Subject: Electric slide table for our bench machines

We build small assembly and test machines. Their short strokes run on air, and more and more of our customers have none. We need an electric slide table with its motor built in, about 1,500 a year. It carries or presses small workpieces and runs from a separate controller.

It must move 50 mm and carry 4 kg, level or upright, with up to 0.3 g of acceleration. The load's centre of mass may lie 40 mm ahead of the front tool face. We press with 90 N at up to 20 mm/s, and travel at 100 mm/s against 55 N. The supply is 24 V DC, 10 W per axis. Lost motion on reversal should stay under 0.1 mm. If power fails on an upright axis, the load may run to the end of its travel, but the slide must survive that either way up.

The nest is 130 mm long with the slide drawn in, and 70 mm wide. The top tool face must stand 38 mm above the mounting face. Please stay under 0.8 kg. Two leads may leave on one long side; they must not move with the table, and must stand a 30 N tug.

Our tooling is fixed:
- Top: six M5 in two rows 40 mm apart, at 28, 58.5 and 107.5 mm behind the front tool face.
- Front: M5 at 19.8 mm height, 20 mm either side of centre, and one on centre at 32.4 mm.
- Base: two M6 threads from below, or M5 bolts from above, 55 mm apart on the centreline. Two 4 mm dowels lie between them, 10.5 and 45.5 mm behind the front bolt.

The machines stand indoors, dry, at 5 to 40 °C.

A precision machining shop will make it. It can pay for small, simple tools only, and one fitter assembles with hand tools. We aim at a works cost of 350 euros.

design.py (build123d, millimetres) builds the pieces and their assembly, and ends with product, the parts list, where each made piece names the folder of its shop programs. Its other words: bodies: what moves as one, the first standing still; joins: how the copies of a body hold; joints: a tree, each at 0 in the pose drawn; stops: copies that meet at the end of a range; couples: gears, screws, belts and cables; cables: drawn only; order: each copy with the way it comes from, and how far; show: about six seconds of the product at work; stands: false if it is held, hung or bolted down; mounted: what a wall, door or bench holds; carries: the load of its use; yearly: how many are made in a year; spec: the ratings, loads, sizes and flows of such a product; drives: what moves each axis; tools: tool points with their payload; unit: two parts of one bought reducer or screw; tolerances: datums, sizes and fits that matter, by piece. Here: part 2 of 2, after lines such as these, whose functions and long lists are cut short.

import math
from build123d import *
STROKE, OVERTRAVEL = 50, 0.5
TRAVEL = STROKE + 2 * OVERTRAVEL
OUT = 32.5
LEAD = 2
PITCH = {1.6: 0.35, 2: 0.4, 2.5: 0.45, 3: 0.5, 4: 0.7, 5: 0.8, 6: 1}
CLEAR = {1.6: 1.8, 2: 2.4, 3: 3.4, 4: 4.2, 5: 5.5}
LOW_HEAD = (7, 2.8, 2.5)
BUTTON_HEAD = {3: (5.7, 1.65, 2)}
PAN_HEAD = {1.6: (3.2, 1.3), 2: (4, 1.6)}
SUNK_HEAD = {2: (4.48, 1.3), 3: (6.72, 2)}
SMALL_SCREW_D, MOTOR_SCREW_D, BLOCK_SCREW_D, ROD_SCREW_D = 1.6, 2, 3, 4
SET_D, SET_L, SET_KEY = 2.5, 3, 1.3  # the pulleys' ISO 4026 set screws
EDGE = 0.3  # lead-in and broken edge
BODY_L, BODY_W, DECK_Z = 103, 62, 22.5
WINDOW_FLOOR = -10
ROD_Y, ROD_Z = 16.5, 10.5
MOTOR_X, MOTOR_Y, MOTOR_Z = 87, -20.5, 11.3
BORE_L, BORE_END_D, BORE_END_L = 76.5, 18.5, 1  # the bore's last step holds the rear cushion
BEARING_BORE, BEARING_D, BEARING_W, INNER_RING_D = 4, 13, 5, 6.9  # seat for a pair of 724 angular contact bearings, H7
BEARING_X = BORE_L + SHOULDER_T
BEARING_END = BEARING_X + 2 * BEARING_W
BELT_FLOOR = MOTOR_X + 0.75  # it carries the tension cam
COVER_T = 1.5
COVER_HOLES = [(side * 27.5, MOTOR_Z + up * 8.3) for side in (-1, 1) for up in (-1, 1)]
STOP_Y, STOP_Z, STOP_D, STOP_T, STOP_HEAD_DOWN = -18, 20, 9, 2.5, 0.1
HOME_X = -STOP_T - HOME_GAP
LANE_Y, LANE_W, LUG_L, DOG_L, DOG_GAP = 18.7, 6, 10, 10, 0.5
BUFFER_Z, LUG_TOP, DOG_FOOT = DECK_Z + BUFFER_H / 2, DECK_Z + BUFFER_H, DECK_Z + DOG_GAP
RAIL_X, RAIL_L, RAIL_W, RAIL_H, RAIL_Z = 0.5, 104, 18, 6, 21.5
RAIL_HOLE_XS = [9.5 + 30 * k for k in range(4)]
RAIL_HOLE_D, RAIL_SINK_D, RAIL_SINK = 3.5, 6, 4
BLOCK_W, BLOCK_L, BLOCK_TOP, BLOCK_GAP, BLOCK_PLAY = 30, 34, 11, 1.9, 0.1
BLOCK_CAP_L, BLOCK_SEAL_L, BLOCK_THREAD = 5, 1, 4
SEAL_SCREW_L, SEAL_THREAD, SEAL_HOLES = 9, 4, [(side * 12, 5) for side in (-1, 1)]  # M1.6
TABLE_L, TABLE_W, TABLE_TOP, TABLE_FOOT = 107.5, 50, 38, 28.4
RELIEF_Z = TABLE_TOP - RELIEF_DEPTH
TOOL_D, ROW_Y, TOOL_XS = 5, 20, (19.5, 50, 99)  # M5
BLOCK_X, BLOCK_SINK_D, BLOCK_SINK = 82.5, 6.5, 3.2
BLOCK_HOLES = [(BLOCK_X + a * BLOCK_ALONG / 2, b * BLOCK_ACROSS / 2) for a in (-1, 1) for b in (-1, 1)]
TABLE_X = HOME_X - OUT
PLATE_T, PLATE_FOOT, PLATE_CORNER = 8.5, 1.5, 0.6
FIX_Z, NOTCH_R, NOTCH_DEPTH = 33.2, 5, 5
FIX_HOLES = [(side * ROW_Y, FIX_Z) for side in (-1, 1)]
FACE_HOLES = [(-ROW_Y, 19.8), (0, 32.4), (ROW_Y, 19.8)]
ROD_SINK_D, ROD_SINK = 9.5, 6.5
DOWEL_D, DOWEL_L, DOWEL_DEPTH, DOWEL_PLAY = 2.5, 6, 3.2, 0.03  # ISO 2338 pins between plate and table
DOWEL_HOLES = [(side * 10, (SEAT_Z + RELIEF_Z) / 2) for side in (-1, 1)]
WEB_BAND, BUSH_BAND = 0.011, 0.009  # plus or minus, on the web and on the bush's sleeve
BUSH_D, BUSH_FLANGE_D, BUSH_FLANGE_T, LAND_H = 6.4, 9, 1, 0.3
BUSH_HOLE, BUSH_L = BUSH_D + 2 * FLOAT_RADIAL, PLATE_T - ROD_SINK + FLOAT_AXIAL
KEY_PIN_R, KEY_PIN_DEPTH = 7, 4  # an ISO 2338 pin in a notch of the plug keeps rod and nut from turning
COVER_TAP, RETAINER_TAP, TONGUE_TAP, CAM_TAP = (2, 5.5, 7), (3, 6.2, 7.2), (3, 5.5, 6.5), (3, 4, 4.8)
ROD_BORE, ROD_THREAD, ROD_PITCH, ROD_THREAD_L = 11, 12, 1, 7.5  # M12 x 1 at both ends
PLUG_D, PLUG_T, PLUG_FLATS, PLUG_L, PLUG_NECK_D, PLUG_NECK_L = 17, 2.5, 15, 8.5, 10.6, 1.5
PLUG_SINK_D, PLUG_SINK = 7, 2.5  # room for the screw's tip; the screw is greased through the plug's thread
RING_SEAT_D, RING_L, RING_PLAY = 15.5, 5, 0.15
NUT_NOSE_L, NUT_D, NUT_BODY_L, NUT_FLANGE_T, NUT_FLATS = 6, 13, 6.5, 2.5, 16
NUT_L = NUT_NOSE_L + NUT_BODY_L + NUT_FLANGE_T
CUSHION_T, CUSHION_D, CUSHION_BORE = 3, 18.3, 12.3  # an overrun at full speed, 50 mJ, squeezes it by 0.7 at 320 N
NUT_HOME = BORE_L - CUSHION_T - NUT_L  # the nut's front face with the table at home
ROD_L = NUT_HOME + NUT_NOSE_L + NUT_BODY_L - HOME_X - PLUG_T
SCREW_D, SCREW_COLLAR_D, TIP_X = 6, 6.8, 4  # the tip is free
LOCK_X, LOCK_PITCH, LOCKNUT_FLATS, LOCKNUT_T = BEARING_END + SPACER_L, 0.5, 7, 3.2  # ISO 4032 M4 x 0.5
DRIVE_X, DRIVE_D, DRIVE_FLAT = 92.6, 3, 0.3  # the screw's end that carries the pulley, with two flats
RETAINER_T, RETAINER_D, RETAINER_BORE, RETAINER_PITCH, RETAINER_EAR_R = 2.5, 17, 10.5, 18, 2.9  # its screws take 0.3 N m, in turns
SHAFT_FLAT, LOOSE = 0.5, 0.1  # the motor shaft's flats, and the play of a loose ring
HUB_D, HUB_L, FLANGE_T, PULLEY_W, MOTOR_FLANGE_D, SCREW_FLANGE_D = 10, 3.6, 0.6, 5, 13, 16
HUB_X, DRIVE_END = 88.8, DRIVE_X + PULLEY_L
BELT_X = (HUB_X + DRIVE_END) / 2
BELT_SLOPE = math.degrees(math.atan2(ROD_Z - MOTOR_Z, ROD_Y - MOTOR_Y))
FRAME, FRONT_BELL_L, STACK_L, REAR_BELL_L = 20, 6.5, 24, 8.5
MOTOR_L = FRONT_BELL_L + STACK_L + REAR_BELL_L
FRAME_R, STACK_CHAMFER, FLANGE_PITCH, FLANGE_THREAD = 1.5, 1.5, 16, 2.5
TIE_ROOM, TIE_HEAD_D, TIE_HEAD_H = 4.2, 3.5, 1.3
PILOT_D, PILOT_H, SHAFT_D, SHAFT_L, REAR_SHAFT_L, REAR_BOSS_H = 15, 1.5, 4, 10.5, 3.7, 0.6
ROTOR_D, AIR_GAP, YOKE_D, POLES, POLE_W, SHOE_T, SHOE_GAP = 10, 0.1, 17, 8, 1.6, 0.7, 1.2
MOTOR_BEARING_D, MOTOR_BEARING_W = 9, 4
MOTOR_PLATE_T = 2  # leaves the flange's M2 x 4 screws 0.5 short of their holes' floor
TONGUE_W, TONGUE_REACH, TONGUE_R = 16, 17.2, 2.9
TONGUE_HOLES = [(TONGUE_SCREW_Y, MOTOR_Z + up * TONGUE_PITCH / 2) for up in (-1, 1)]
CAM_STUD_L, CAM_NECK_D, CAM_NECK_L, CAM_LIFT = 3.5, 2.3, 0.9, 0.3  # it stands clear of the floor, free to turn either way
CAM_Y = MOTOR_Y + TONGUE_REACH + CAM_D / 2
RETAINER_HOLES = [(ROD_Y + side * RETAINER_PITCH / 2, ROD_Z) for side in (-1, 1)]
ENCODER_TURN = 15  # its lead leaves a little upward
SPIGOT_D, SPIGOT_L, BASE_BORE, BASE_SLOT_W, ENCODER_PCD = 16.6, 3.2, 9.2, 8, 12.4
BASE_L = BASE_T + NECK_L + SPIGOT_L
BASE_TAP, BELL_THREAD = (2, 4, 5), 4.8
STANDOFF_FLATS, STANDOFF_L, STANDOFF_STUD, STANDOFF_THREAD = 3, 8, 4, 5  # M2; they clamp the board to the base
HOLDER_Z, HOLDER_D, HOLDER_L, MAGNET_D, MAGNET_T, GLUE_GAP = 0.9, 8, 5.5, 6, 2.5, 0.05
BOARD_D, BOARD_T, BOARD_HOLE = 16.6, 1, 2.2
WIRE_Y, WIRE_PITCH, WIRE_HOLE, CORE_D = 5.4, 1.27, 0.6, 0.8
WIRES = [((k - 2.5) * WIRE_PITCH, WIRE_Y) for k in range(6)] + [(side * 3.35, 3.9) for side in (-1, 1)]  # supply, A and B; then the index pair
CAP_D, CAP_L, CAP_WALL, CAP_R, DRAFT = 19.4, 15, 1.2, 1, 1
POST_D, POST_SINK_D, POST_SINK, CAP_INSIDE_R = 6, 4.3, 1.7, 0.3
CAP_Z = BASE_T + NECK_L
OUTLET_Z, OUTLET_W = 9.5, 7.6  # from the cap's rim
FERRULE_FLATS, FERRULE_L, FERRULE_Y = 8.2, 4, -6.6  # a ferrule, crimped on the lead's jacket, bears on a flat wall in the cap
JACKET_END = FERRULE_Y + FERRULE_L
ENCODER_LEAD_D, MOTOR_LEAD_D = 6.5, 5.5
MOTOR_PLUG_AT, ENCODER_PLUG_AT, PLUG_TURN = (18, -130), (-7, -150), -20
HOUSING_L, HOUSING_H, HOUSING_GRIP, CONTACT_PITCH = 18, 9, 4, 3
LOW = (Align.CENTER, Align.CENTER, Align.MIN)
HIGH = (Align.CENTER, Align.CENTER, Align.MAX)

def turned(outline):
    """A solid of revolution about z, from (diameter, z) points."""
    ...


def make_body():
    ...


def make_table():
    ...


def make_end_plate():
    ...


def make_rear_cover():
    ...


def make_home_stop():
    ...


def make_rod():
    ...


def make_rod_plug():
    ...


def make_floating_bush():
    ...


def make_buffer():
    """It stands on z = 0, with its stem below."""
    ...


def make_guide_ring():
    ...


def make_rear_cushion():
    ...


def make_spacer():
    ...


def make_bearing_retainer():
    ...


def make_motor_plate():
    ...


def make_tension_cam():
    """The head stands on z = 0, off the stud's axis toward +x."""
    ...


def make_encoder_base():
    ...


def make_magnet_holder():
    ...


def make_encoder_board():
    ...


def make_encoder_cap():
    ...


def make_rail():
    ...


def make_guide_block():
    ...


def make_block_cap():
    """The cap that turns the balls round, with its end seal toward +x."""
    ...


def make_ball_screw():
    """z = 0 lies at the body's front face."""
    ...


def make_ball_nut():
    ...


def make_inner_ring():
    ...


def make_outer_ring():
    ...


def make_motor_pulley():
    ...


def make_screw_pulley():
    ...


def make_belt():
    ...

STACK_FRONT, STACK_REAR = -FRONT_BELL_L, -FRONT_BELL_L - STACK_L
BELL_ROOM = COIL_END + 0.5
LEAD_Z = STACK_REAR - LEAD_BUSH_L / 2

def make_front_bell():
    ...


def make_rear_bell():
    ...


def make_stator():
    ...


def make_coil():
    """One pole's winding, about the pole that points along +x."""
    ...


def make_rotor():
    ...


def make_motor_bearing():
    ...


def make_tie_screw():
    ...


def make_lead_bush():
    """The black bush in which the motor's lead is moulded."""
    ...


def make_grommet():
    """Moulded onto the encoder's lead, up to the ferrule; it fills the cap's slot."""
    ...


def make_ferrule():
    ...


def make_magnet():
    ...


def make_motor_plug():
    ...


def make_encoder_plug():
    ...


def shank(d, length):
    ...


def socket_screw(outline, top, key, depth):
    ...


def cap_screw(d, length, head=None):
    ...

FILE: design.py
def sunk_screw(d, length):
    across, key = SUNK_HEAD[d]
    return socket_screw([(0, 0), (across, 0), (d, (d - across) / 2)] + shank(d, length), 0, key, 0.44 * d)


def button_screw(d, length):
    across, high, key = BUTTON_HEAD[d]
    with BuildPart() as screw:
        with BuildSketch(Plane.XZ):
            with BuildLine():
                Polyline((0.2 * across, high), (0, high), *[(r / 2, z) for r, z in reversed(shank(d, length))], (d / 2, 0), (across / 2, 0), (across / 2, 0.15 * high))
                RadiusArc((0.2 * across, high), (across / 2, 0.15 * high), 0.6 * across)
            make_face()
        revolve(axis=Axis.Z)
        with BuildSketch(Plane.XY.offset(high)):
            RegularPolygon(key / 2, 6, major_radius=False)
        extrude(amount=-0.65 * high, mode=Mode.SUBTRACT)
    return screw.part


def make_set_screw():
    return socket_screw([(0, 0), (SET_D, 0)] + shank(SET_D, SET_L), 0, SET_KEY, 0.39 * SET_L)


def pan_screw(d, length, head=None):
    across, high = head or PAN_HEAD[d]
    with BuildPart() as screw:
        Cylinder(across / 2, high, align=LOW)
        fillet(screw.edges().group_by(Axis.Z)[-1], 0.55 * high)
        add(turned([(0, 0), (d, 0)] + shank(d, length)))
        with Locations((0, 0, high)):
            with PolarLocations(0, 2, 0, 180):
                Box(0.5 * across, 0.12 * across, 0.6 * high, align=HIGH, mode=Mode.SUBTRACT)
    return screw.part


def make_locknut():
    with BuildPart() as nut:
        with BuildSketch():
            RegularPolygon(LOCKNUT_FLATS / 2, 6, major_radius=False)
        extrude(amount=LOCKNUT_T)
        add(turned([(BEARING_BORE, 0), (LOCKNUT_FLATS, 0), (LOCKNUT_FLATS + 1.25 * LOCKNUT_T, LOCKNUT_T / 2), (LOCKNUT_FLATS, LOCKNUT_T), (BEARING_BORE, LOCKNUT_T)]), mode=Mode.INTERSECT)
    return nut.part


def make_standoff():
    d = BASE_TAP[0]
    with BuildPart() as standoff:
        with BuildSketch():
            RegularPolygon(STANDOFF_FLATS / 2, 6, major_radius=False, rotation=30)
        extrude(amount=STANDOFF_L)
        add(turned([(0, 0), (d, 0)] + shank(d, STANDOFF_STUD)))
        with Locations((0, 0, STANDOFF_L)):
            Hole(d / 2, STANDOFF_THREAD)
    return standoff.part


def pin(d, length):
    with BuildPart() as dowel:
        Cylinder(d / 2, length, align=LOW)
        chamfer(dowel.edges().filter_by(GeomType.CIRCLE), d / 10)
    return dowel.part


def rearward(x, y, z, turn=0):
    """A place whose z points to the rear and whose x points down, then turned about its z."""
    return Location((x, y, z), (0, 90, 0)) * Rot(0, 0, turn)


def forward(x, y, z, turn=0):
    """A place whose z points to the end plate and whose x points up, then turned about its z."""
    return Location((x, y, z), (0, -90, 0)) * Rot(0, 0, turn)


def on_screw(x):
    return rearward(x, ROD_Y, ROD_Z, BELT_SLOPE)


def on_rod(x):
    """A place on the rod, given by where it lies with the table at home."""
    return rearward(x - OUT, ROD_Y, ROD_Z)


def on_flats(hub, flat):
    """The places of a pulley's two set screws, whose tips bear on flats this far from the axis."""
    return [hub * Rot(0, 0, turn) * Location((flat + SET_L, 0, HUB_L / 2), (0, 90, 0)) for turn in (0, -90)]


def spot(place, x, y, z):
    return [round(v, 3) for v in (place * Pos(x, y, z)).position]


def way(place, x, y, z):
    return [round(v, 3) for v in (place * Pos(x, y, z)).position - place.position]


MOTOR = rearward(MOTOR_X, MOTOR_Y, MOTOR_Z)
HUB = rearward(HUB_X, MOTOR_Y, MOTOR_Z, BELT_SLOPE)
SCREW_HUB = on_screw(DRIVE_END) * Rot(180, 0, 0)
ENCODER = forward(MOTOR_X - MOTOR_L, MOTOR_Y, MOTOR_Z, ENCODER_TURN)
BLOCK = Pos(TABLE_X + BLOCK_X, 0, RAIL_Z)
MOTOR_PLUG, ENCODER_PLUG = (Pos(x, y, 0) * Rot(0, 0, PLUG_TURN) for x, y in (MOTOR_PLUG_AT, ENCODER_PLUG_AT))
CORNERS = [(a * FLANGE_PITCH / 2, b * FLANGE_PITCH / 2) for a in (-1, 1) for b in (-1, 1)]

if __name__ == "__main__":
    coil, block_cap, tie_screw, motor_bearing = make_coil(), make_block_cap(), make_tie_screw(), make_motor_bearing()
    inner_ring, outer_ring, dowel, seal_screw = make_inner_ring(), make_outer_ring(), pin(DOWEL_D, DOWEL_L), pan_screw(SMALL_SCREW_D, SEAL_SCREW_L)
    rail_screw, block_screw, plate_screw, tongue_screw, cap_fixing = cap_screw(3, 8), cap_screw(3, 5), cap_screw(5, 12), button_screw(3, 6), pan_screw(2, 5)
    flange_screw, base_screw, cover_screw, retainer_screw = pan_screw(2, 4), pan_screw(1.6, 10), sunk_screw(2, 6), button_screw(3, 8)
    set_screw, standoff = make_set_screw(), make_standoff()
    assembly = Compound(children=[
        Pos(0, 0, 0) * make_body(),  # Body-1
        Plane.YZ.offset(BODY_L).location * make_rear_cover(),  # Rear cover-1
        *[rearward(BODY_L + COVER_T, y, z) * cover_screw for y, z in COVER_HOLES],  # Cover screw
        forward(0, STOP_Y, STOP_Z) * make_home_stop(),  # Home stop-1
        forward(STOP_HEAD_DOWN - STOP_T, STOP_Y, STOP_Z) * sunk_screw(3, 8),  # Stop screw-1
        rearward(LUG_L, LANE_Y, BUFFER_Z) * make_buffer(),  # Buffer-1
        Pos(RAIL_X, 0, RAIL_Z) * make_rail(),  # Rail-1
        *[Pos(x, 0, RAIL_Z + RAIL_H - RAIL_SINK) * rail_screw for x in RAIL_HOLE_XS[:-1]],  # Rail screw
        Pos(RAIL_HOLE_XS[-1], 0, RAIL_Z + RAIL_H - RAIL_SINK) * cap_screw(3, 6),  # Rail end screw-1
        BLOCK * make_guide_block(),  # Guide block-1
        *[BLOCK * Rot(0, 0, turn) * Pos((BLOCK_L + BLOCK_CAP_L) / 2, 0, 0) * block_cap for turn in (0, 180)],  # Block cap
        *[BLOCK * Rot(0, 0, turn) * rearward(BLOCK_L / 2 + BLOCK_CAP_L + BLOCK_SEAL_L, y, z) * seal_screw for turn in (0, 180) for y, z in SEAL_HOLES],  # Seal screw
        Pos(TABLE_X, 0, 0) * make_table(),  # Table-1
        *[Pos(TABLE_X + x, y, RELIEF_Z - BLOCK_SINK) * block_screw for x, y in BLOCK_HOLES],  # Block screw
        Pos(TABLE_X, 0, 0) * make_end_plate(),  # End plate-1
        *[rearward(TABLE_X - DOWEL_L / 2, y, z) * dowel for y, z in DOWEL_HOLES],  # Dowel
        *[forward(TABLE_X - PLATE_T + NOTCH_DEPTH, y, z) * plate_screw for y, z in FIX_HOLES],  # Plate screw
        rearward(TABLE_X - KEY_PIN_DEPTH, ROD_Y - KEY_PIN_R, ROD_Z) * dowel,  # Key pin-1
        forward(TABLE_X, ROD_Y, ROD_Z) * make_floating_bush(),  # Floating bush-1
        forward(TABLE_X - BUSH_L - BUSH_FLANGE_T, ROD_Y, ROD_Z) * cap_screw(ROD_SCREW_D, 8, LOW_HEAD),  # Rod screw-1
        on_rod(HOME_X) * make_rod_plug(),  # Rod plug-1
        on_rod(HOME_X + PLUG_T) * make_rod(),  # Rod-1
        on_rod(NUT_HOME + NUT_L - NUT_FLANGE_T - RING_L) * make_guide_ring(),  # Guide ring-1
        on_rod(NUT_HOME) * make_ball_nut(),  # Ball nut-1
        on_screw(0) * make_ball_screw(),  # Ball screw-1
        on_screw(BORE_L - CUSHION_T) * make_rear_cushion(),  # Rear cushion-1
        *[on_screw(BEARING_X + k * BEARING_W) * inner_ring for k in range(2)],  # Bearing inner ring
        *[on_screw(BEARING_X + k * BEARING_W) * outer_ring for k in range(2)],  # Bearing outer ring
        rearward(BEARING_END, ROD_Y, ROD_Z) * make_bearing_retainer(),  # Bearing retainer-1
        *[rearward(BEARING_END + RETAINER_T, y, z) * retainer_screw for y, z in RETAINER_HOLES],  # Retainer screw
        on_screw(BEARING_END) * make_spacer(),  # Spacer-1
        SCREW_HUB * make_screw_pulley(),  # Screw pulley-1
        *[place * set_screw for place in on_flats(SCREW_HUB, DRIVE_D / 2 - DRIVE_FLAT)],  # Pulley set screw
        on_screw(LOCK_X) * make_locknut(),  # Locknut-1
        rearward(BELT_X, MOTOR_Y, MOTOR_Z, 90 + BELT_SLOPE) * make_belt(),  # Belt-1
        HUB * make_motor_pulley(),  # Motor pulley-1
        *[place * set_screw for place in on_flats(HUB, SHAFT_D / 2 - SHAFT_FLAT)],  # Hub set screw
        MOTOR * make_motor_plate(),  # Motor plate-1
        *[MOTOR * Pos(x, y, MOTOR_PLATE_T) * flange_screw for x, y in CORNERS],  # Flange screw
        *[rearward(MOTOR_X + MOTOR_PLATE_T, y, z) * tongue_screw for y, z in TONGUE_HOLES],  # Tension screw
        rearward(BELT_FLOOR + CAM_LIFT, CAM_Y, MOTOR_Z) * make_tension_cam(),  # Tension cam-1
        MOTOR * make_front_bell(),  # Motor front bell-1
        MOTOR * make_stator(),  # Motor stator-1
        *[MOTOR * Rot(0, 0, k * 360 / POLES) * coil for k in range(POLES)],  # Motor coil
        MOTOR * make_rear_bell(),  # Motor rear bell-1
        *[MOTOR * Pos(0, 0, z) * motor_bearing for z in (STACK_FRONT + BELL_ROOM, STACK_REAR - BELL_ROOM - MOTOR_BEARING_W)],  # Motor bearing
        *[MOTOR * Location((x, y, TIE_HEAD_H - MOTOR_L), (180, 0, 0)) * tie_screw for x, y in CORNERS],  # Motor tie screw
        MOTOR * make_lead_bush(),  # Motor lead bush-1
        MOTOR * Rot(0, 0, BELT_SLOPE) * make_rotor(),  # Motor rotor-1
        ENCODER * make_encoder_base(),  # Encoder base-1
        *[ENCODER * Pos(0, side * ENCODER_PCD / 2, CAP_Z) * base_screw for side in (-1, 1)],  # Base screw
        ENCODER * Pos(0, 0, HOLDER_Z) * make_magnet_holder(),  # Magnet holder-1
        ENCODER * Pos(0, 0, HOLDER_Z + HOLDER_L - MAGNET_T) * make_magnet(),  # Magnet-1
        ENCODER * Pos(0, 0, BASE_L) * make_encoder_board(),  # Encoder board-1
        *[ENCODER * Pos(side * ENCODER_PCD / 2, 0, BASE_L + BOARD_T) * standoff for side in (-1, 1)],  # Standoff
        ENCODER * Pos(0, 0, CAP_Z) * make_encoder_cap(),  # Encoder cap-1
        ENCODER * Pos(0, 0, CAP_Z) * make_grommet(),  # Encoder grommet-1
        ENCODER * Pos(0, 0, CAP_Z) * make_ferrule(),  # Lead ferrule-1
        *[ENCODER * Pos(side * ENCODER_PCD / 2, 0, CAP_Z + CAP_L - POST_SINK) * cap_fixing for side in (-1, 1)],  # Cap screw
        MOTOR_PLUG * make_motor_plug(),  # Motor plug-1
        ENCODER_PLUG * make_encoder_plug(),  # Encoder plug-1
    ])


def thread(male, d, pitch, start, end):
    return {"male": male, "d": d, "pitch": pitch, "from": list(start), "to": list(end)}


def copies(name, count):
    return [f"{name}-{k + 1}" for k in range(count)]


def made(folder, material, finish, **more):
    return {"folder": folder, "material": material, "finish": finish, **more}


def bought(name, material, finish, grams, **more):
    return {"bought": name, "material": material, "finish": finish, "grams": grams, **more}


def pulley_threads(bore):
    return [thread(False, SET_D, PITCH[SET_D], *[(x * d / 2, y * d / 2, HUB_L / 2) for d in (bore, HUB_D)]) for x, y in ((1, 0), (0, -1))]


GUIDE = "wide miniature profile rail and carriage 9, rail 18 x 6, 104 long, with bolt access holes, 3.4 kN"
BALL_SCREW = "ball screw and nut 6 x 2, M12 x 1 nose, ends machined, 0.75 kN"
BEARING_PAIR = "angular contact ball bearing 724, 4 x 13 x 5, one of a pair matched back to back and ground for a light preload"
MOTOR_PULLEY = "timing pulley GT2, 16 teeth, 4 mm belt, bore 4, one flange, with two set screws"
SCREW_PULLEY = "timing pulley GT2, 20 teeth, 4 mm belt, bore 3, one flange, with two set screws"
LEAD_END = "end of the made-up 6.5 mm encoder lead: hexagon-crimped ferrule and moulded grommet, 80 N pull"
STEPPER = "NEMA 8 stepper motor, 20 x 39, 1 A, 0.04 N m, 3.1 ohm, 1.1 mH, with its lead; to order: double shaft 4, cut short with two flats, rear face tapped"
SET_THREAD = [thread(True, SET_D, PITCH[SET_D], (0, 0, 0), (0, 0, -SET_L))]
FRONT, REAR, UP, NEAR = [-1, 0, 0], [1, 0, 0], [0, 0, 1], [0, -1, 0]
BLOCK_UNIT = ["Guide block-1", *copies("Block cap", 2), *copies("Seal screw", 4)]
MOTOR_UNIT = ["Motor front bell-1", "Motor stator-1", "Motor rear bell-1", "Motor rotor-1", "Motor lead bush-1",
              *copies("Motor coil", POLES), *copies("Motor bearing", 2), *copies("Motor tie screw", 4)]
MOTOR_PULLEY_UNIT, SCREW_PULLEY_UNIT = ["Motor pulley-1", *copies("Hub set screw", 2)], ["Screw pulley-1", *copies("Pulley set screw", 2)]
MOTOR_ENTRY = 4.6  # the motor enters this far forward, so that its shaft clears the window's end
TONGUE_ENTRY = TONGUE_REACH + MOTOR_Y - WINDOW_FLOOR + 0.1
LEAD_X = MOTOR_X + LEAD_Z
OUTLET = CAP_Z + OUTLET_Z
CORE_FINISHES = [f"{colour} plastic" for colour in ("red", "blue", "white", "green", "yellow", "black", "brown", "orange")]

product = {
    "name": "Electric slide table with built-in motor, 50 mm stroke",
    "yearly": 1500,
    "pieces": {
        "Body": made("body", "aluminium 6063-T6", "anodised aluminium"),
        "Table": made("table", "aluminium 6063-T6", "anodised aluminium"),
        "End plate": made("end_plate", "aluminium 6061-T6", "anodised aluminium"),
        "Rear cover": made("rear_cover", "aluminium 5052-H32", "anodised aluminium"),
        "Home stop": made("home_stop", "stainless steel 303", "stainless steel"),
        "Rod": made("rod", "aluminium 6061-T6", "anodised aluminium", threads=[
            thread(False, ROD_THREAD, ROD_PITCH, (0, 0, 0), (0, 0, ROD_THREAD_L)),
            thread(False, ROD_THREAD, ROD_PITCH, (0, 0, ROD_L - NUT_BODY_L - EDGE), (0, 0, ROD_L - NUT_BODY_L - ROD_THREAD_L))]),
        "Rod plug": made("rod_plug", "stainless steel 303", "stainless steel", threads=[
            thread(True, ROD_THREAD, ROD_PITCH, (0, 0, PLUG_T + PLUG_NECK_L), (0, 0, PLUG_L)), thread(False, ROD_SCREW_D, PITCH[ROD_SCREW_D], (0, 0, 0), (0, 0, PLUG_L - PLUG_SINK))]),
        "Floating bush": made("floating_bush", "stainless steel 303", "stainless steel"),
        "Guide ring": made("guide_ring", "acetal (POM)", "black plastic"),
        "Rear cushion": made("rear_cushion", "rubber NBR", "black rubber"),
        "Buffer": made("buffer", "TPU", "black rubber"),  # 95 Shore A
        "Bearing retainer": made("bearing_retainer", "stainless steel 304", "stainless steel"),
        "Spacer": made("spacer", "stainless steel 303", "stainless steel"),
        "Motor plate": made("motor_plate", "structural steel S355", "zinc steel"),
        "Tension cam": made("tension_cam", "stainless steel 303", "stainless steel", threads=[thread(True, CAM_TAP[0], PITCH[CAM_TAP[0]], (0, 0, -CAM_NECK_L), (0, 0, -CAM_STUD_L))]),
        "Encoder base": made("encoder_base", "aluminium 6061-T6", "aluminium"),
        "Magnet holder": made("magnet_holder", "brass C360", "brass"),
        "Encoder board": made("encoder_board", "FR4", "green plastic"),
        "Encoder cap": made("encoder_cap", "PBT-GF30", "black plastic"),
        "Rail": bought(GUIDE, "stainless bearing steel", "ground steel", 75),
        "Guide block": bought(GUIDE, "stainless bearing steel", "ground steel", 50, threads=[
            thread(False, 3, PITCH[3], (x - BLOCK_X, y, BLOCK_TOP), (x - BLOCK_X, y, BLOCK_TOP - BLOCK_THREAD)) for x, y in BLOCK_HOLES] + [
            thread(False, 1.6, PITCH[1.6], (end * BLOCK_L / 2, y, z), (end * (BLOCK_L / 2 - SEAL_THREAD), y, z)) for end in (-1, 1) for y, z in SEAL_HOLES]),
        "Block cap": bought(GUIDE, "acetal", "black plastic", 1.5),
        "Seal screw": bought(GUIDE, "stainless steel", "stainless steel", 0.2, threads=[thread(True, 1.6, PITCH[1.6], (0, 0, 0), (0, 0, -SEAL_SCREW_L))]),
        "Ball screw": bought(BALL_SCREW, "bearing steel", "ground steel", 18, threads=[
            thread(True, SCREW_D, LEAD, (0, 0, TIP_X), (0, 0, BORE_L)), thread(True, BEARING_BORE, LOCK_PITCH, (0, 0, BEARING_END), (0, 0, DRIVE_X))]),
        "Ball nut": bought(BALL_SCREW, "bearing steel", "grey steel", 14, threads=[
            thread(False, SCREW_D, LEAD, (0, 0, 0), (0, 0, NUT_L)), thread(True, ROD_THREAD, ROD_PITCH, (0, 0, 0), (0, 0, NUT_NOSE_L))]),
        "Bearing inner ring": bought(BEARING_PAIR, "bearing steel", "ground steel", 1),  # the locknut closes the gap between the inner rings, and so preloads the balls
        "Bearing outer ring": bought(BEARING_PAIR, "bearing steel", "ground steel", 2.2),
        "Motor pulley": bought(MOTOR_PULLEY, "aluminium 6061", "black anodised aluminium", 1.5, threads=pulley_threads(SHAFT_D)),
        "Hub set screw": bought(MOTOR_PULLEY, "steel 45H", "blackened steel", 0.1, threads=SET_THREAD),
        "Screw pulley": bought(SCREW_PULLEY, "aluminium 6061", "black anodised aluminium", 2.3, threads=pulley_threads(DRIVE_D)),
        "Pulley set screw": bought(SCREW_PULLEY, "steel 45H", "blackened steel", 0.1, threads=SET_THREAD),
        "Belt": bought("timing belt round-tooth 2 mm, 4 wide, endless, 110 long, 55 teeth", "rubber", "black rubber", 0.6, flexible=True),
        "Motor front bell": bought(STEPPER, "die-cast aluminium", "aluminium", 5.3, threads=[
            thread(False, 2, PITCH[2], (x, y, 0), (x, y, -FLANGE_THREAD)) for x, y in CORNERS]),
        "Motor stator": bought(STEPPER, "laminated steel", "black paint", 40),
        "Motor coil": bought(STEPPER, "copper", "copper", 1.1),
        "Motor rear bell": bought(STEPPER, "die-cast aluminium", "aluminium", 6.5, threads=[
            thread(False, 1.6, PITCH[1.6], *[spot(Rot(0, 0, turn - ENCODER_TURN), 0, ENCODER_PCD / 2, z - MOTOR_L) for z in (0, BELL_THREAD)]) for turn in (0, 180)]),
        "Motor bearing": bought(STEPPER, "bearing steel", "ground steel", 1),
        "Motor tie screw": bought(STEPPER, "steel", "zinc steel", 0.9),
        "Motor lead bush": bought(STEPPER, "PVC", "black plastic", 0.2),
        "Motor rotor": bought(STEPPER, "steel", "ground steel", 17),
        "Magnet": bought("encoder disc magnet 6 x 2.5, magnetised across its diameter, N35SH for 150 C", "neodymium, nickel plated", "nickel", 0.5),
        "Standoff": bought("male-female hexagon standoff M2 x 8 + 4, 3 across flats, brass", "brass", "brass", 0.5, threads=[
            thread(True, 2, PITCH[2], (0, 0, 0), (0, 0, -STANDOFF_STUD)), thread(False, 2, PITCH[2], (0, 0, STANDOFF_L), (0, 0, STANDOFF_L - STANDOFF_THREAD))]),
        "Encoder grommet": bought(LEAD_END, "rubber", "black rubber", 0.2),
        "Lead ferrule": bought(LEAD_END, "brass", "brass", 0.8),
        "Motor plug": bought("keyed latching crimp plug, 4 poles, 3 mm pitch, 250 V 5 A", "PA66", "black plastic", 2),
        "Encoder plug": bought("keyed latching crimp plug, 10 poles, 3 mm pitch, 250 V 5 A", "PA66", "black plastic", 3),
        "Rod screw": bought("low head socket cap screw DIN 7984 M4x8", "steel 8.8", "zinc steel", 1.5, threads=[thread(True, ROD_SCREW_D, PITCH[ROD_SCREW_D], (0, 0, 0), (0, 0, -8))]),
        "Plate screw": {"bought": "ISO4762 M5x12", "finish": "zinc steel"},
        "Block screw": {"bought": "ISO4762 M3x5", "finish": "zinc steel"},
        "Rail screw": {"bought": "ISO4762 M3x8", "finish": "blackened steel"},
        "Rail end screw": {"bought": "ISO4762 M3x6", "finish": "blackened steel"},
        "Tension screw": {"bought": "ISO7380 M3x6"},
        "Cap screw": {"bought": "ISO7045 M2x5", "finish": "blackened steel"},
        "Stop screw": {"bought": "ISO10642 M3x8", "finish": "stainless steel"},
        "Cover screw": {"bought": "ISO10642 M2x6", "finish": "stainless steel"},
        "Retainer screw": {"bought": "ISO7380 M3x8"},
        "Flange screw": {"bought": "ISO7045 M2x4", "finish": "zinc steel"},
        "Base screw": {"bought": "ISO7045 M1.6x10", "finish": "stainless steel"},
        "Locknut": {"bought": "ISO4032 M4x0.5"},
        "Key pin": {"bought": "ISO2338 2.5x6"},
        "Dowel": {"bought": "ISO2338 2.5x6"},
    },
    "bodies": {
        "body": ["Body-1"],
        "table": ["Table-1", "End plate-1", *BLOCK_UNIT, *copies("Block screw", 4), *copies("Plate screw", 2), *copies("Dowel", 2),
                  "Key pin-1", "Floating bush-1", "Rod screw-1", "Rod plug-1", "Rod-1", "Guide ring-1", "Ball nut-1"],
        "screw": ["Ball screw-1", *copies("Bearing inner ring", 2), "Spacer-1", "Locknut-1", *SCREW_PULLEY_UNIT],
        "rotor": ["Motor rotor-1", *MOTOR_PULLEY_UNIT, "Magnet holder-1", "Magnet-1"],
    },
    # The locknut, the retainer's screws, the set screws, the cam and the threads of the rod, the motor and the encoder also take a medium threadlocker, which is left off this list
    "joins": [["Rear cushion-1", "Body-1", "glue"], ["Magnet holder-1", "Motor rotor-1", "glue"], ["Magnet-1", "Magnet holder-1", "glue"],
              *[[dowel, "Table-1", "press"] for dowel in copies("Dowel", 2)], ["Key pin-1", "End plate-1", "press"], ["Buffer-1", "Body-1", "press"]],
    "joints": [
        {"name": "slide", "type": "slide", "on": "body", "moves": "table", "at": [TABLE_X + BLOCK_X, 0, RAIL_Z + RAIL_H], "axis": FRONT, "range": [-OUT, TRAVEL - OUT]},
        {"name": "screw", "type": "hinge", "on": "body", "moves": "screw", "at": [BEARING_X + BEARING_W, ROD_Y, ROD_Z], "axis": REAR},
        {"name": "rotor", "type": "hinge", "on": "body", "moves": "rotor", "at": [MOTOR_X - MOTOR_L / 2, MOTOR_Y, MOTOR_Z], "axis": REAR},
    ],
    "stops": [{"joint": "slide", "at": -OUT, "between": ["Ball nut-1", "Rear cushion-1"]},
              {"joint": "slide", "at": TRAVEL - OUT, "between": ["Table-1", "Buffer-1"]}],
    "couples": [{"follows": "screw", "drive": "slide", "ratio": 360 / LEAD, "between": ["Ball screw-1", "Ball nut-1"], "unit": True},
                {"follows": "rotor", "drive": "screw", "between": ["Motor pulley-1", "Screw pulley-1"], "belt": "Belt-1"}],  # exactly 20:16 by its teeth
    # 16:20 teeth and a 2 mm lead at 87 % give 3416 N for each N m. The running torque, 0.7 of the holding 0.04 N m, gives 96 N at the pressing speed of 20 mm/s.
    # The rated 55 N at 100 mm/s are 0.016 N m at 3750 rpm, for which the winding needs 20 V of the 24.
    "drives": [{"joint": "slide", "by": ["Motor stator-1", "Motor rotor-1"], "rated": 55, "peak": 90, "speed": 100, "brake": False}],
    "tools": [{"on": "Table-1", "at": [TABLE_X + TOOL_XS[1], 0, TABLE_TOP], "payload_kg": 4}],
    # Motor rail: 24 or 48 V DC from the separate controller's two chopper bridges, 1 A a phase, by the 4-pole plug and the rear lead (4 x 0.3 mm2).
    # Encoder rail: 5 V, 0.15 A from the controller, by the 10-pole plug and the front lead (4 screened pairs of 0.08 mm2), which carries A, B and the index back as RS-422 pairs.
    # Poles 1 to 8 take the cores, and pole 9 the screen's drain wire, which the controller earths; the screen ends insulated inside the cap, and pole 10 is empty.
    # To home, the controller creeps onto the rear cushion, backs off to the first index pulse, and counts from there with a stored offset.
    # The controller limits the current of both rails. There is no brake, switch or fan; the stop button cuts the motor rail in the controller and leaves the encoder live.
    "cables": [
        {"d": MOTOR_LEAD_D, "finish": "black rubber", "through": [
            ["body", [LEAD_X, MOTOR_Y - FRAME / 2, MOTOR_Z], NEAR], ["body", [52.5, -45, 9.5], [-0.15, -1, -0.2]],
            ["body", [42.5, -73, 4.5], [-0.45, -1, -0.1]], ["body", spot(MOTOR_PLUG, 0, -HOUSING_GRIP, HOUSING_H / 2), way(MOTOR_PLUG, 0, -1, 0)]]},
        {"d": ENCODER_LEAD_D, "finish": "black rubber", "through": [
            *[["body", spot(ENCODER, 0, y, OUTLET), way(ENCODER, 0, -1, 0)] for y in (JACKET_END, -CAP_D / 2)], ["body", [30.5, -46, 11], [-0.3, -1, -0.3]],
            ["body", [21, -72, 4.5], [-0.42, -1, -0.12]], ["body", spot(ENCODER_PLUG, 0, -HOUSING_GRIP, HOUSING_H / 2), way(ENCODER_PLUG, 0, -1, 0)]]},
        *[{"d": CORE_D, "finish": finish, "through": [
            ["body", spot(ENCODER, x / 2, FERRULE_Y, OUTLET + y - WIRE_Y), way(ENCODER, 0, 1, 0)], ["body", spot(ENCODER, x, y - 3, OUTLET + y - WIRE_Y), way(ENCODER, 0, 1, 0)],
            ["body", spot(ENCODER, x, y, BASE_L + BOARD_T), way(ENCODER, 0, 0, -1)]]} for (x, y), finish in zip(WIRES, CORE_FINISHES)],
    ],
    "order": [
        {"put": ["Body-1"]},
        {"put": ["Rail-1"], "from": UP, "travel": 10},
        {"put": [*copies("Rail screw", 3), "Rail end screw-1"], "from": UP, "travel": 15},
        {"put": ["Buffer-1"], "from": REAR, "travel": 8},
        {"put": BLOCK_UNIT, "from": REAR, "travel": 85},
        {"put": ["Bearing inner ring-1", "Bearing outer ring-1"], "from": REAR, "travel": 30},
        {"put": ["Bearing inner ring-2", "Bearing outer ring-2"], "from": REAR, "travel": 25},
        {"put": ["Bearing retainer-1"], "from": REAR, "travel": 20},
        {"put": copies("Retainer screw", 2), "from": REAR, "travel": 22},
        {"put": ["Rear cushion-1"], "from": FRONT, "travel": 82},
        {"group": "rod and screw", "steps": [
            {"put": ["Ball screw-1", "Ball nut-1"]},
            {"put": ["Guide ring-1"], "from": FRONT, "travel": 42},
            {"put": ["Rod-1"], "from": FRONT, "travel": 42},
            {"put": ["Rod plug-1"], "from": FRONT, "travel": 10}]},
        {"put": ["@rod and screw"], "from": FRONT, "travel": 105},
        {"put": ["Spacer-1"], "from": REAR, "travel": 20},
        {"put": ["Locknut-1"], "from": REAR, "travel": 18},
        {"group": "motor", "steps": [
            {"put": MOTOR_UNIT},
            {"put": ["Motor plate-1"], "from": REAR, "travel": 15},
            {"put": copies("Flange screw", 4), "from": REAR, "travel": 15},
            {"put": ["Magnet holder-1"], "from": FRONT, "travel": 10},
            {"put": ["Magnet-1"], "from": FRONT, "travel": 10},
            {"put": ["Encoder base-1"], "from": FRONT, "travel": 12},
            {"put": copies("Base screw", 2), "from": FRONT, "travel": 16},
            {"put": ["Encoder board-1"], "from": FRONT, "travel": 10},
            {"put": copies("Standoff", 2), "from": FRONT, "travel": 10},
            {"put": ["Encoder grommet-1", "Lead ferrule-1"], "from": FRONT, "travel": 15},
            {"put": ["Encoder cap-1"], "from": FRONT, "travel": 16},
            {"put": copies("Cap screw", 2), "from": FRONT, "travel": 16}]},
        {"put": ["@motor"], "path": [[0, -TONGUE_ENTRY, 0], [-MOTOR_ENTRY, 0, 0], [0, -30, 0]]},
        {"put": copies("Tension screw", 2), "from": REAR, "travel": 24},  # left slack until the belt is on
        {"put": ["Tension cam-1"], "from": REAR, "travel": 22},
        {"put": MOTOR_PULLEY_UNIT, "from": REAR, "travel": 18},
        {"group": "belt and pulley", "steps": [
            {"put": SCREW_PULLEY_UNIT},
            {"put": ["Belt-1"], "from": FRONT, "travel": 8}]},
        # then the set screws are tightened through the window and the far wall, the cam sets the belt to 4 N a run, and a key between the runs locks the tension screws
        {"put": ["@belt and pulley"], "from": REAR, "travel": 14},
        {"put": ["Rear cover-1"], "from": REAR, "travel": 10},
        {"put": copies("Cover screw", 4), "from": REAR, "travel": 10},
        {"put": ["Home stop-1"], "from": FRONT, "travel": 10},
        {"put": ["Stop screw-1"], "from": FRONT, "travel": 12},
        {"put": ["Table-1"], "from": UP, "travel": 15},
        {"put": copies("Block screw", 4), "from": UP, "travel": 12},
        {"put": copies("Dowel", 2), "from": FRONT, "travel": 8},
        {"group": "end plate", "steps": [
            {"put": ["End plate-1"]},
            {"put": ["Key pin-1"], "from": REAR, "travel": 8}]},
        {"put": ["@end plate"], "from": FRONT, "travel": 12},
        {"put": copies("Plate screw", 2), "from": FRONT, "travel": 20},
        {"put": ["Floating bush-1"], "from": FRONT, "travel": 12},
        {"put": ["Rod screw-1"], "from": FRONT, "travel": 16},
        {"put": ["Motor plug-1", "Encoder plug-1"], "from": UP, "travel": 20},  # they come crimped on their leads
    ],
    "show": [{"move": {"slide": OVERTRAVEL - OUT}, "seconds": 1.2}, {"move": {"slide": STROKE + OVERTRAVEL - OUT}, "seconds": 1.6},
             {"move": {"slide": STROKE / 2 - OUT}, "seconds": 1}, {"move": {"slide": OVERTRAVEL - OUT}, "seconds": 1}, {"move": {"slide": 0}, "seconds": 1.2}],

    "tolerances": {
        "End plate": {"datums": [[0, 0, ROD_Z], [-DOWEL_DEPTH / 2, *DOWEL_HOLES[0]], [-KEY_PIN_DEPTH / 2, ROD_Y - KEY_PIN_R, ROD_Z]],
                      "features": [{"at": [ROD_SINK - PLATE_T, ROD_Y, ROD_Z + (BUSH_HOLE + ROD_SINK_D) / 4], "place": WEB_BAND}]},
        "Floating bush": {"datums": [[(CLEAR[ROD_SCREW_D] + BUSH_D) / 4, 0, 0]], "features": [{"at": [(BUSH_D + BUSH_FLANGE_D) / 4, 0, BUSH_L], "place": BUSH_BAND}]}},
    "carries": [{"on": ["Table-1"], "newtons": 40}],
    "stands": False,
    "mounted": ["Body-1"],
    "spec": {"grams": 700,
             "volts": 24, "watts": 10, "mates": [["Table-1", "M5"], ["End plate-1", "M5"], ["Body-1", "M6"]],
             "loads": [{"on": "End plate-1", "newtons": 90, "way": REAR, "at": [TABLE_X - PLATE_T, 0, FACE_HOLES[0][1]]},
                       {"on": "Lead ferrule-1", "newtons": 30, "way": NEAR, "at": spot(ENCODER, 0, FERRULE_Y, OUTLET)}]},  # a pull on the lead
}
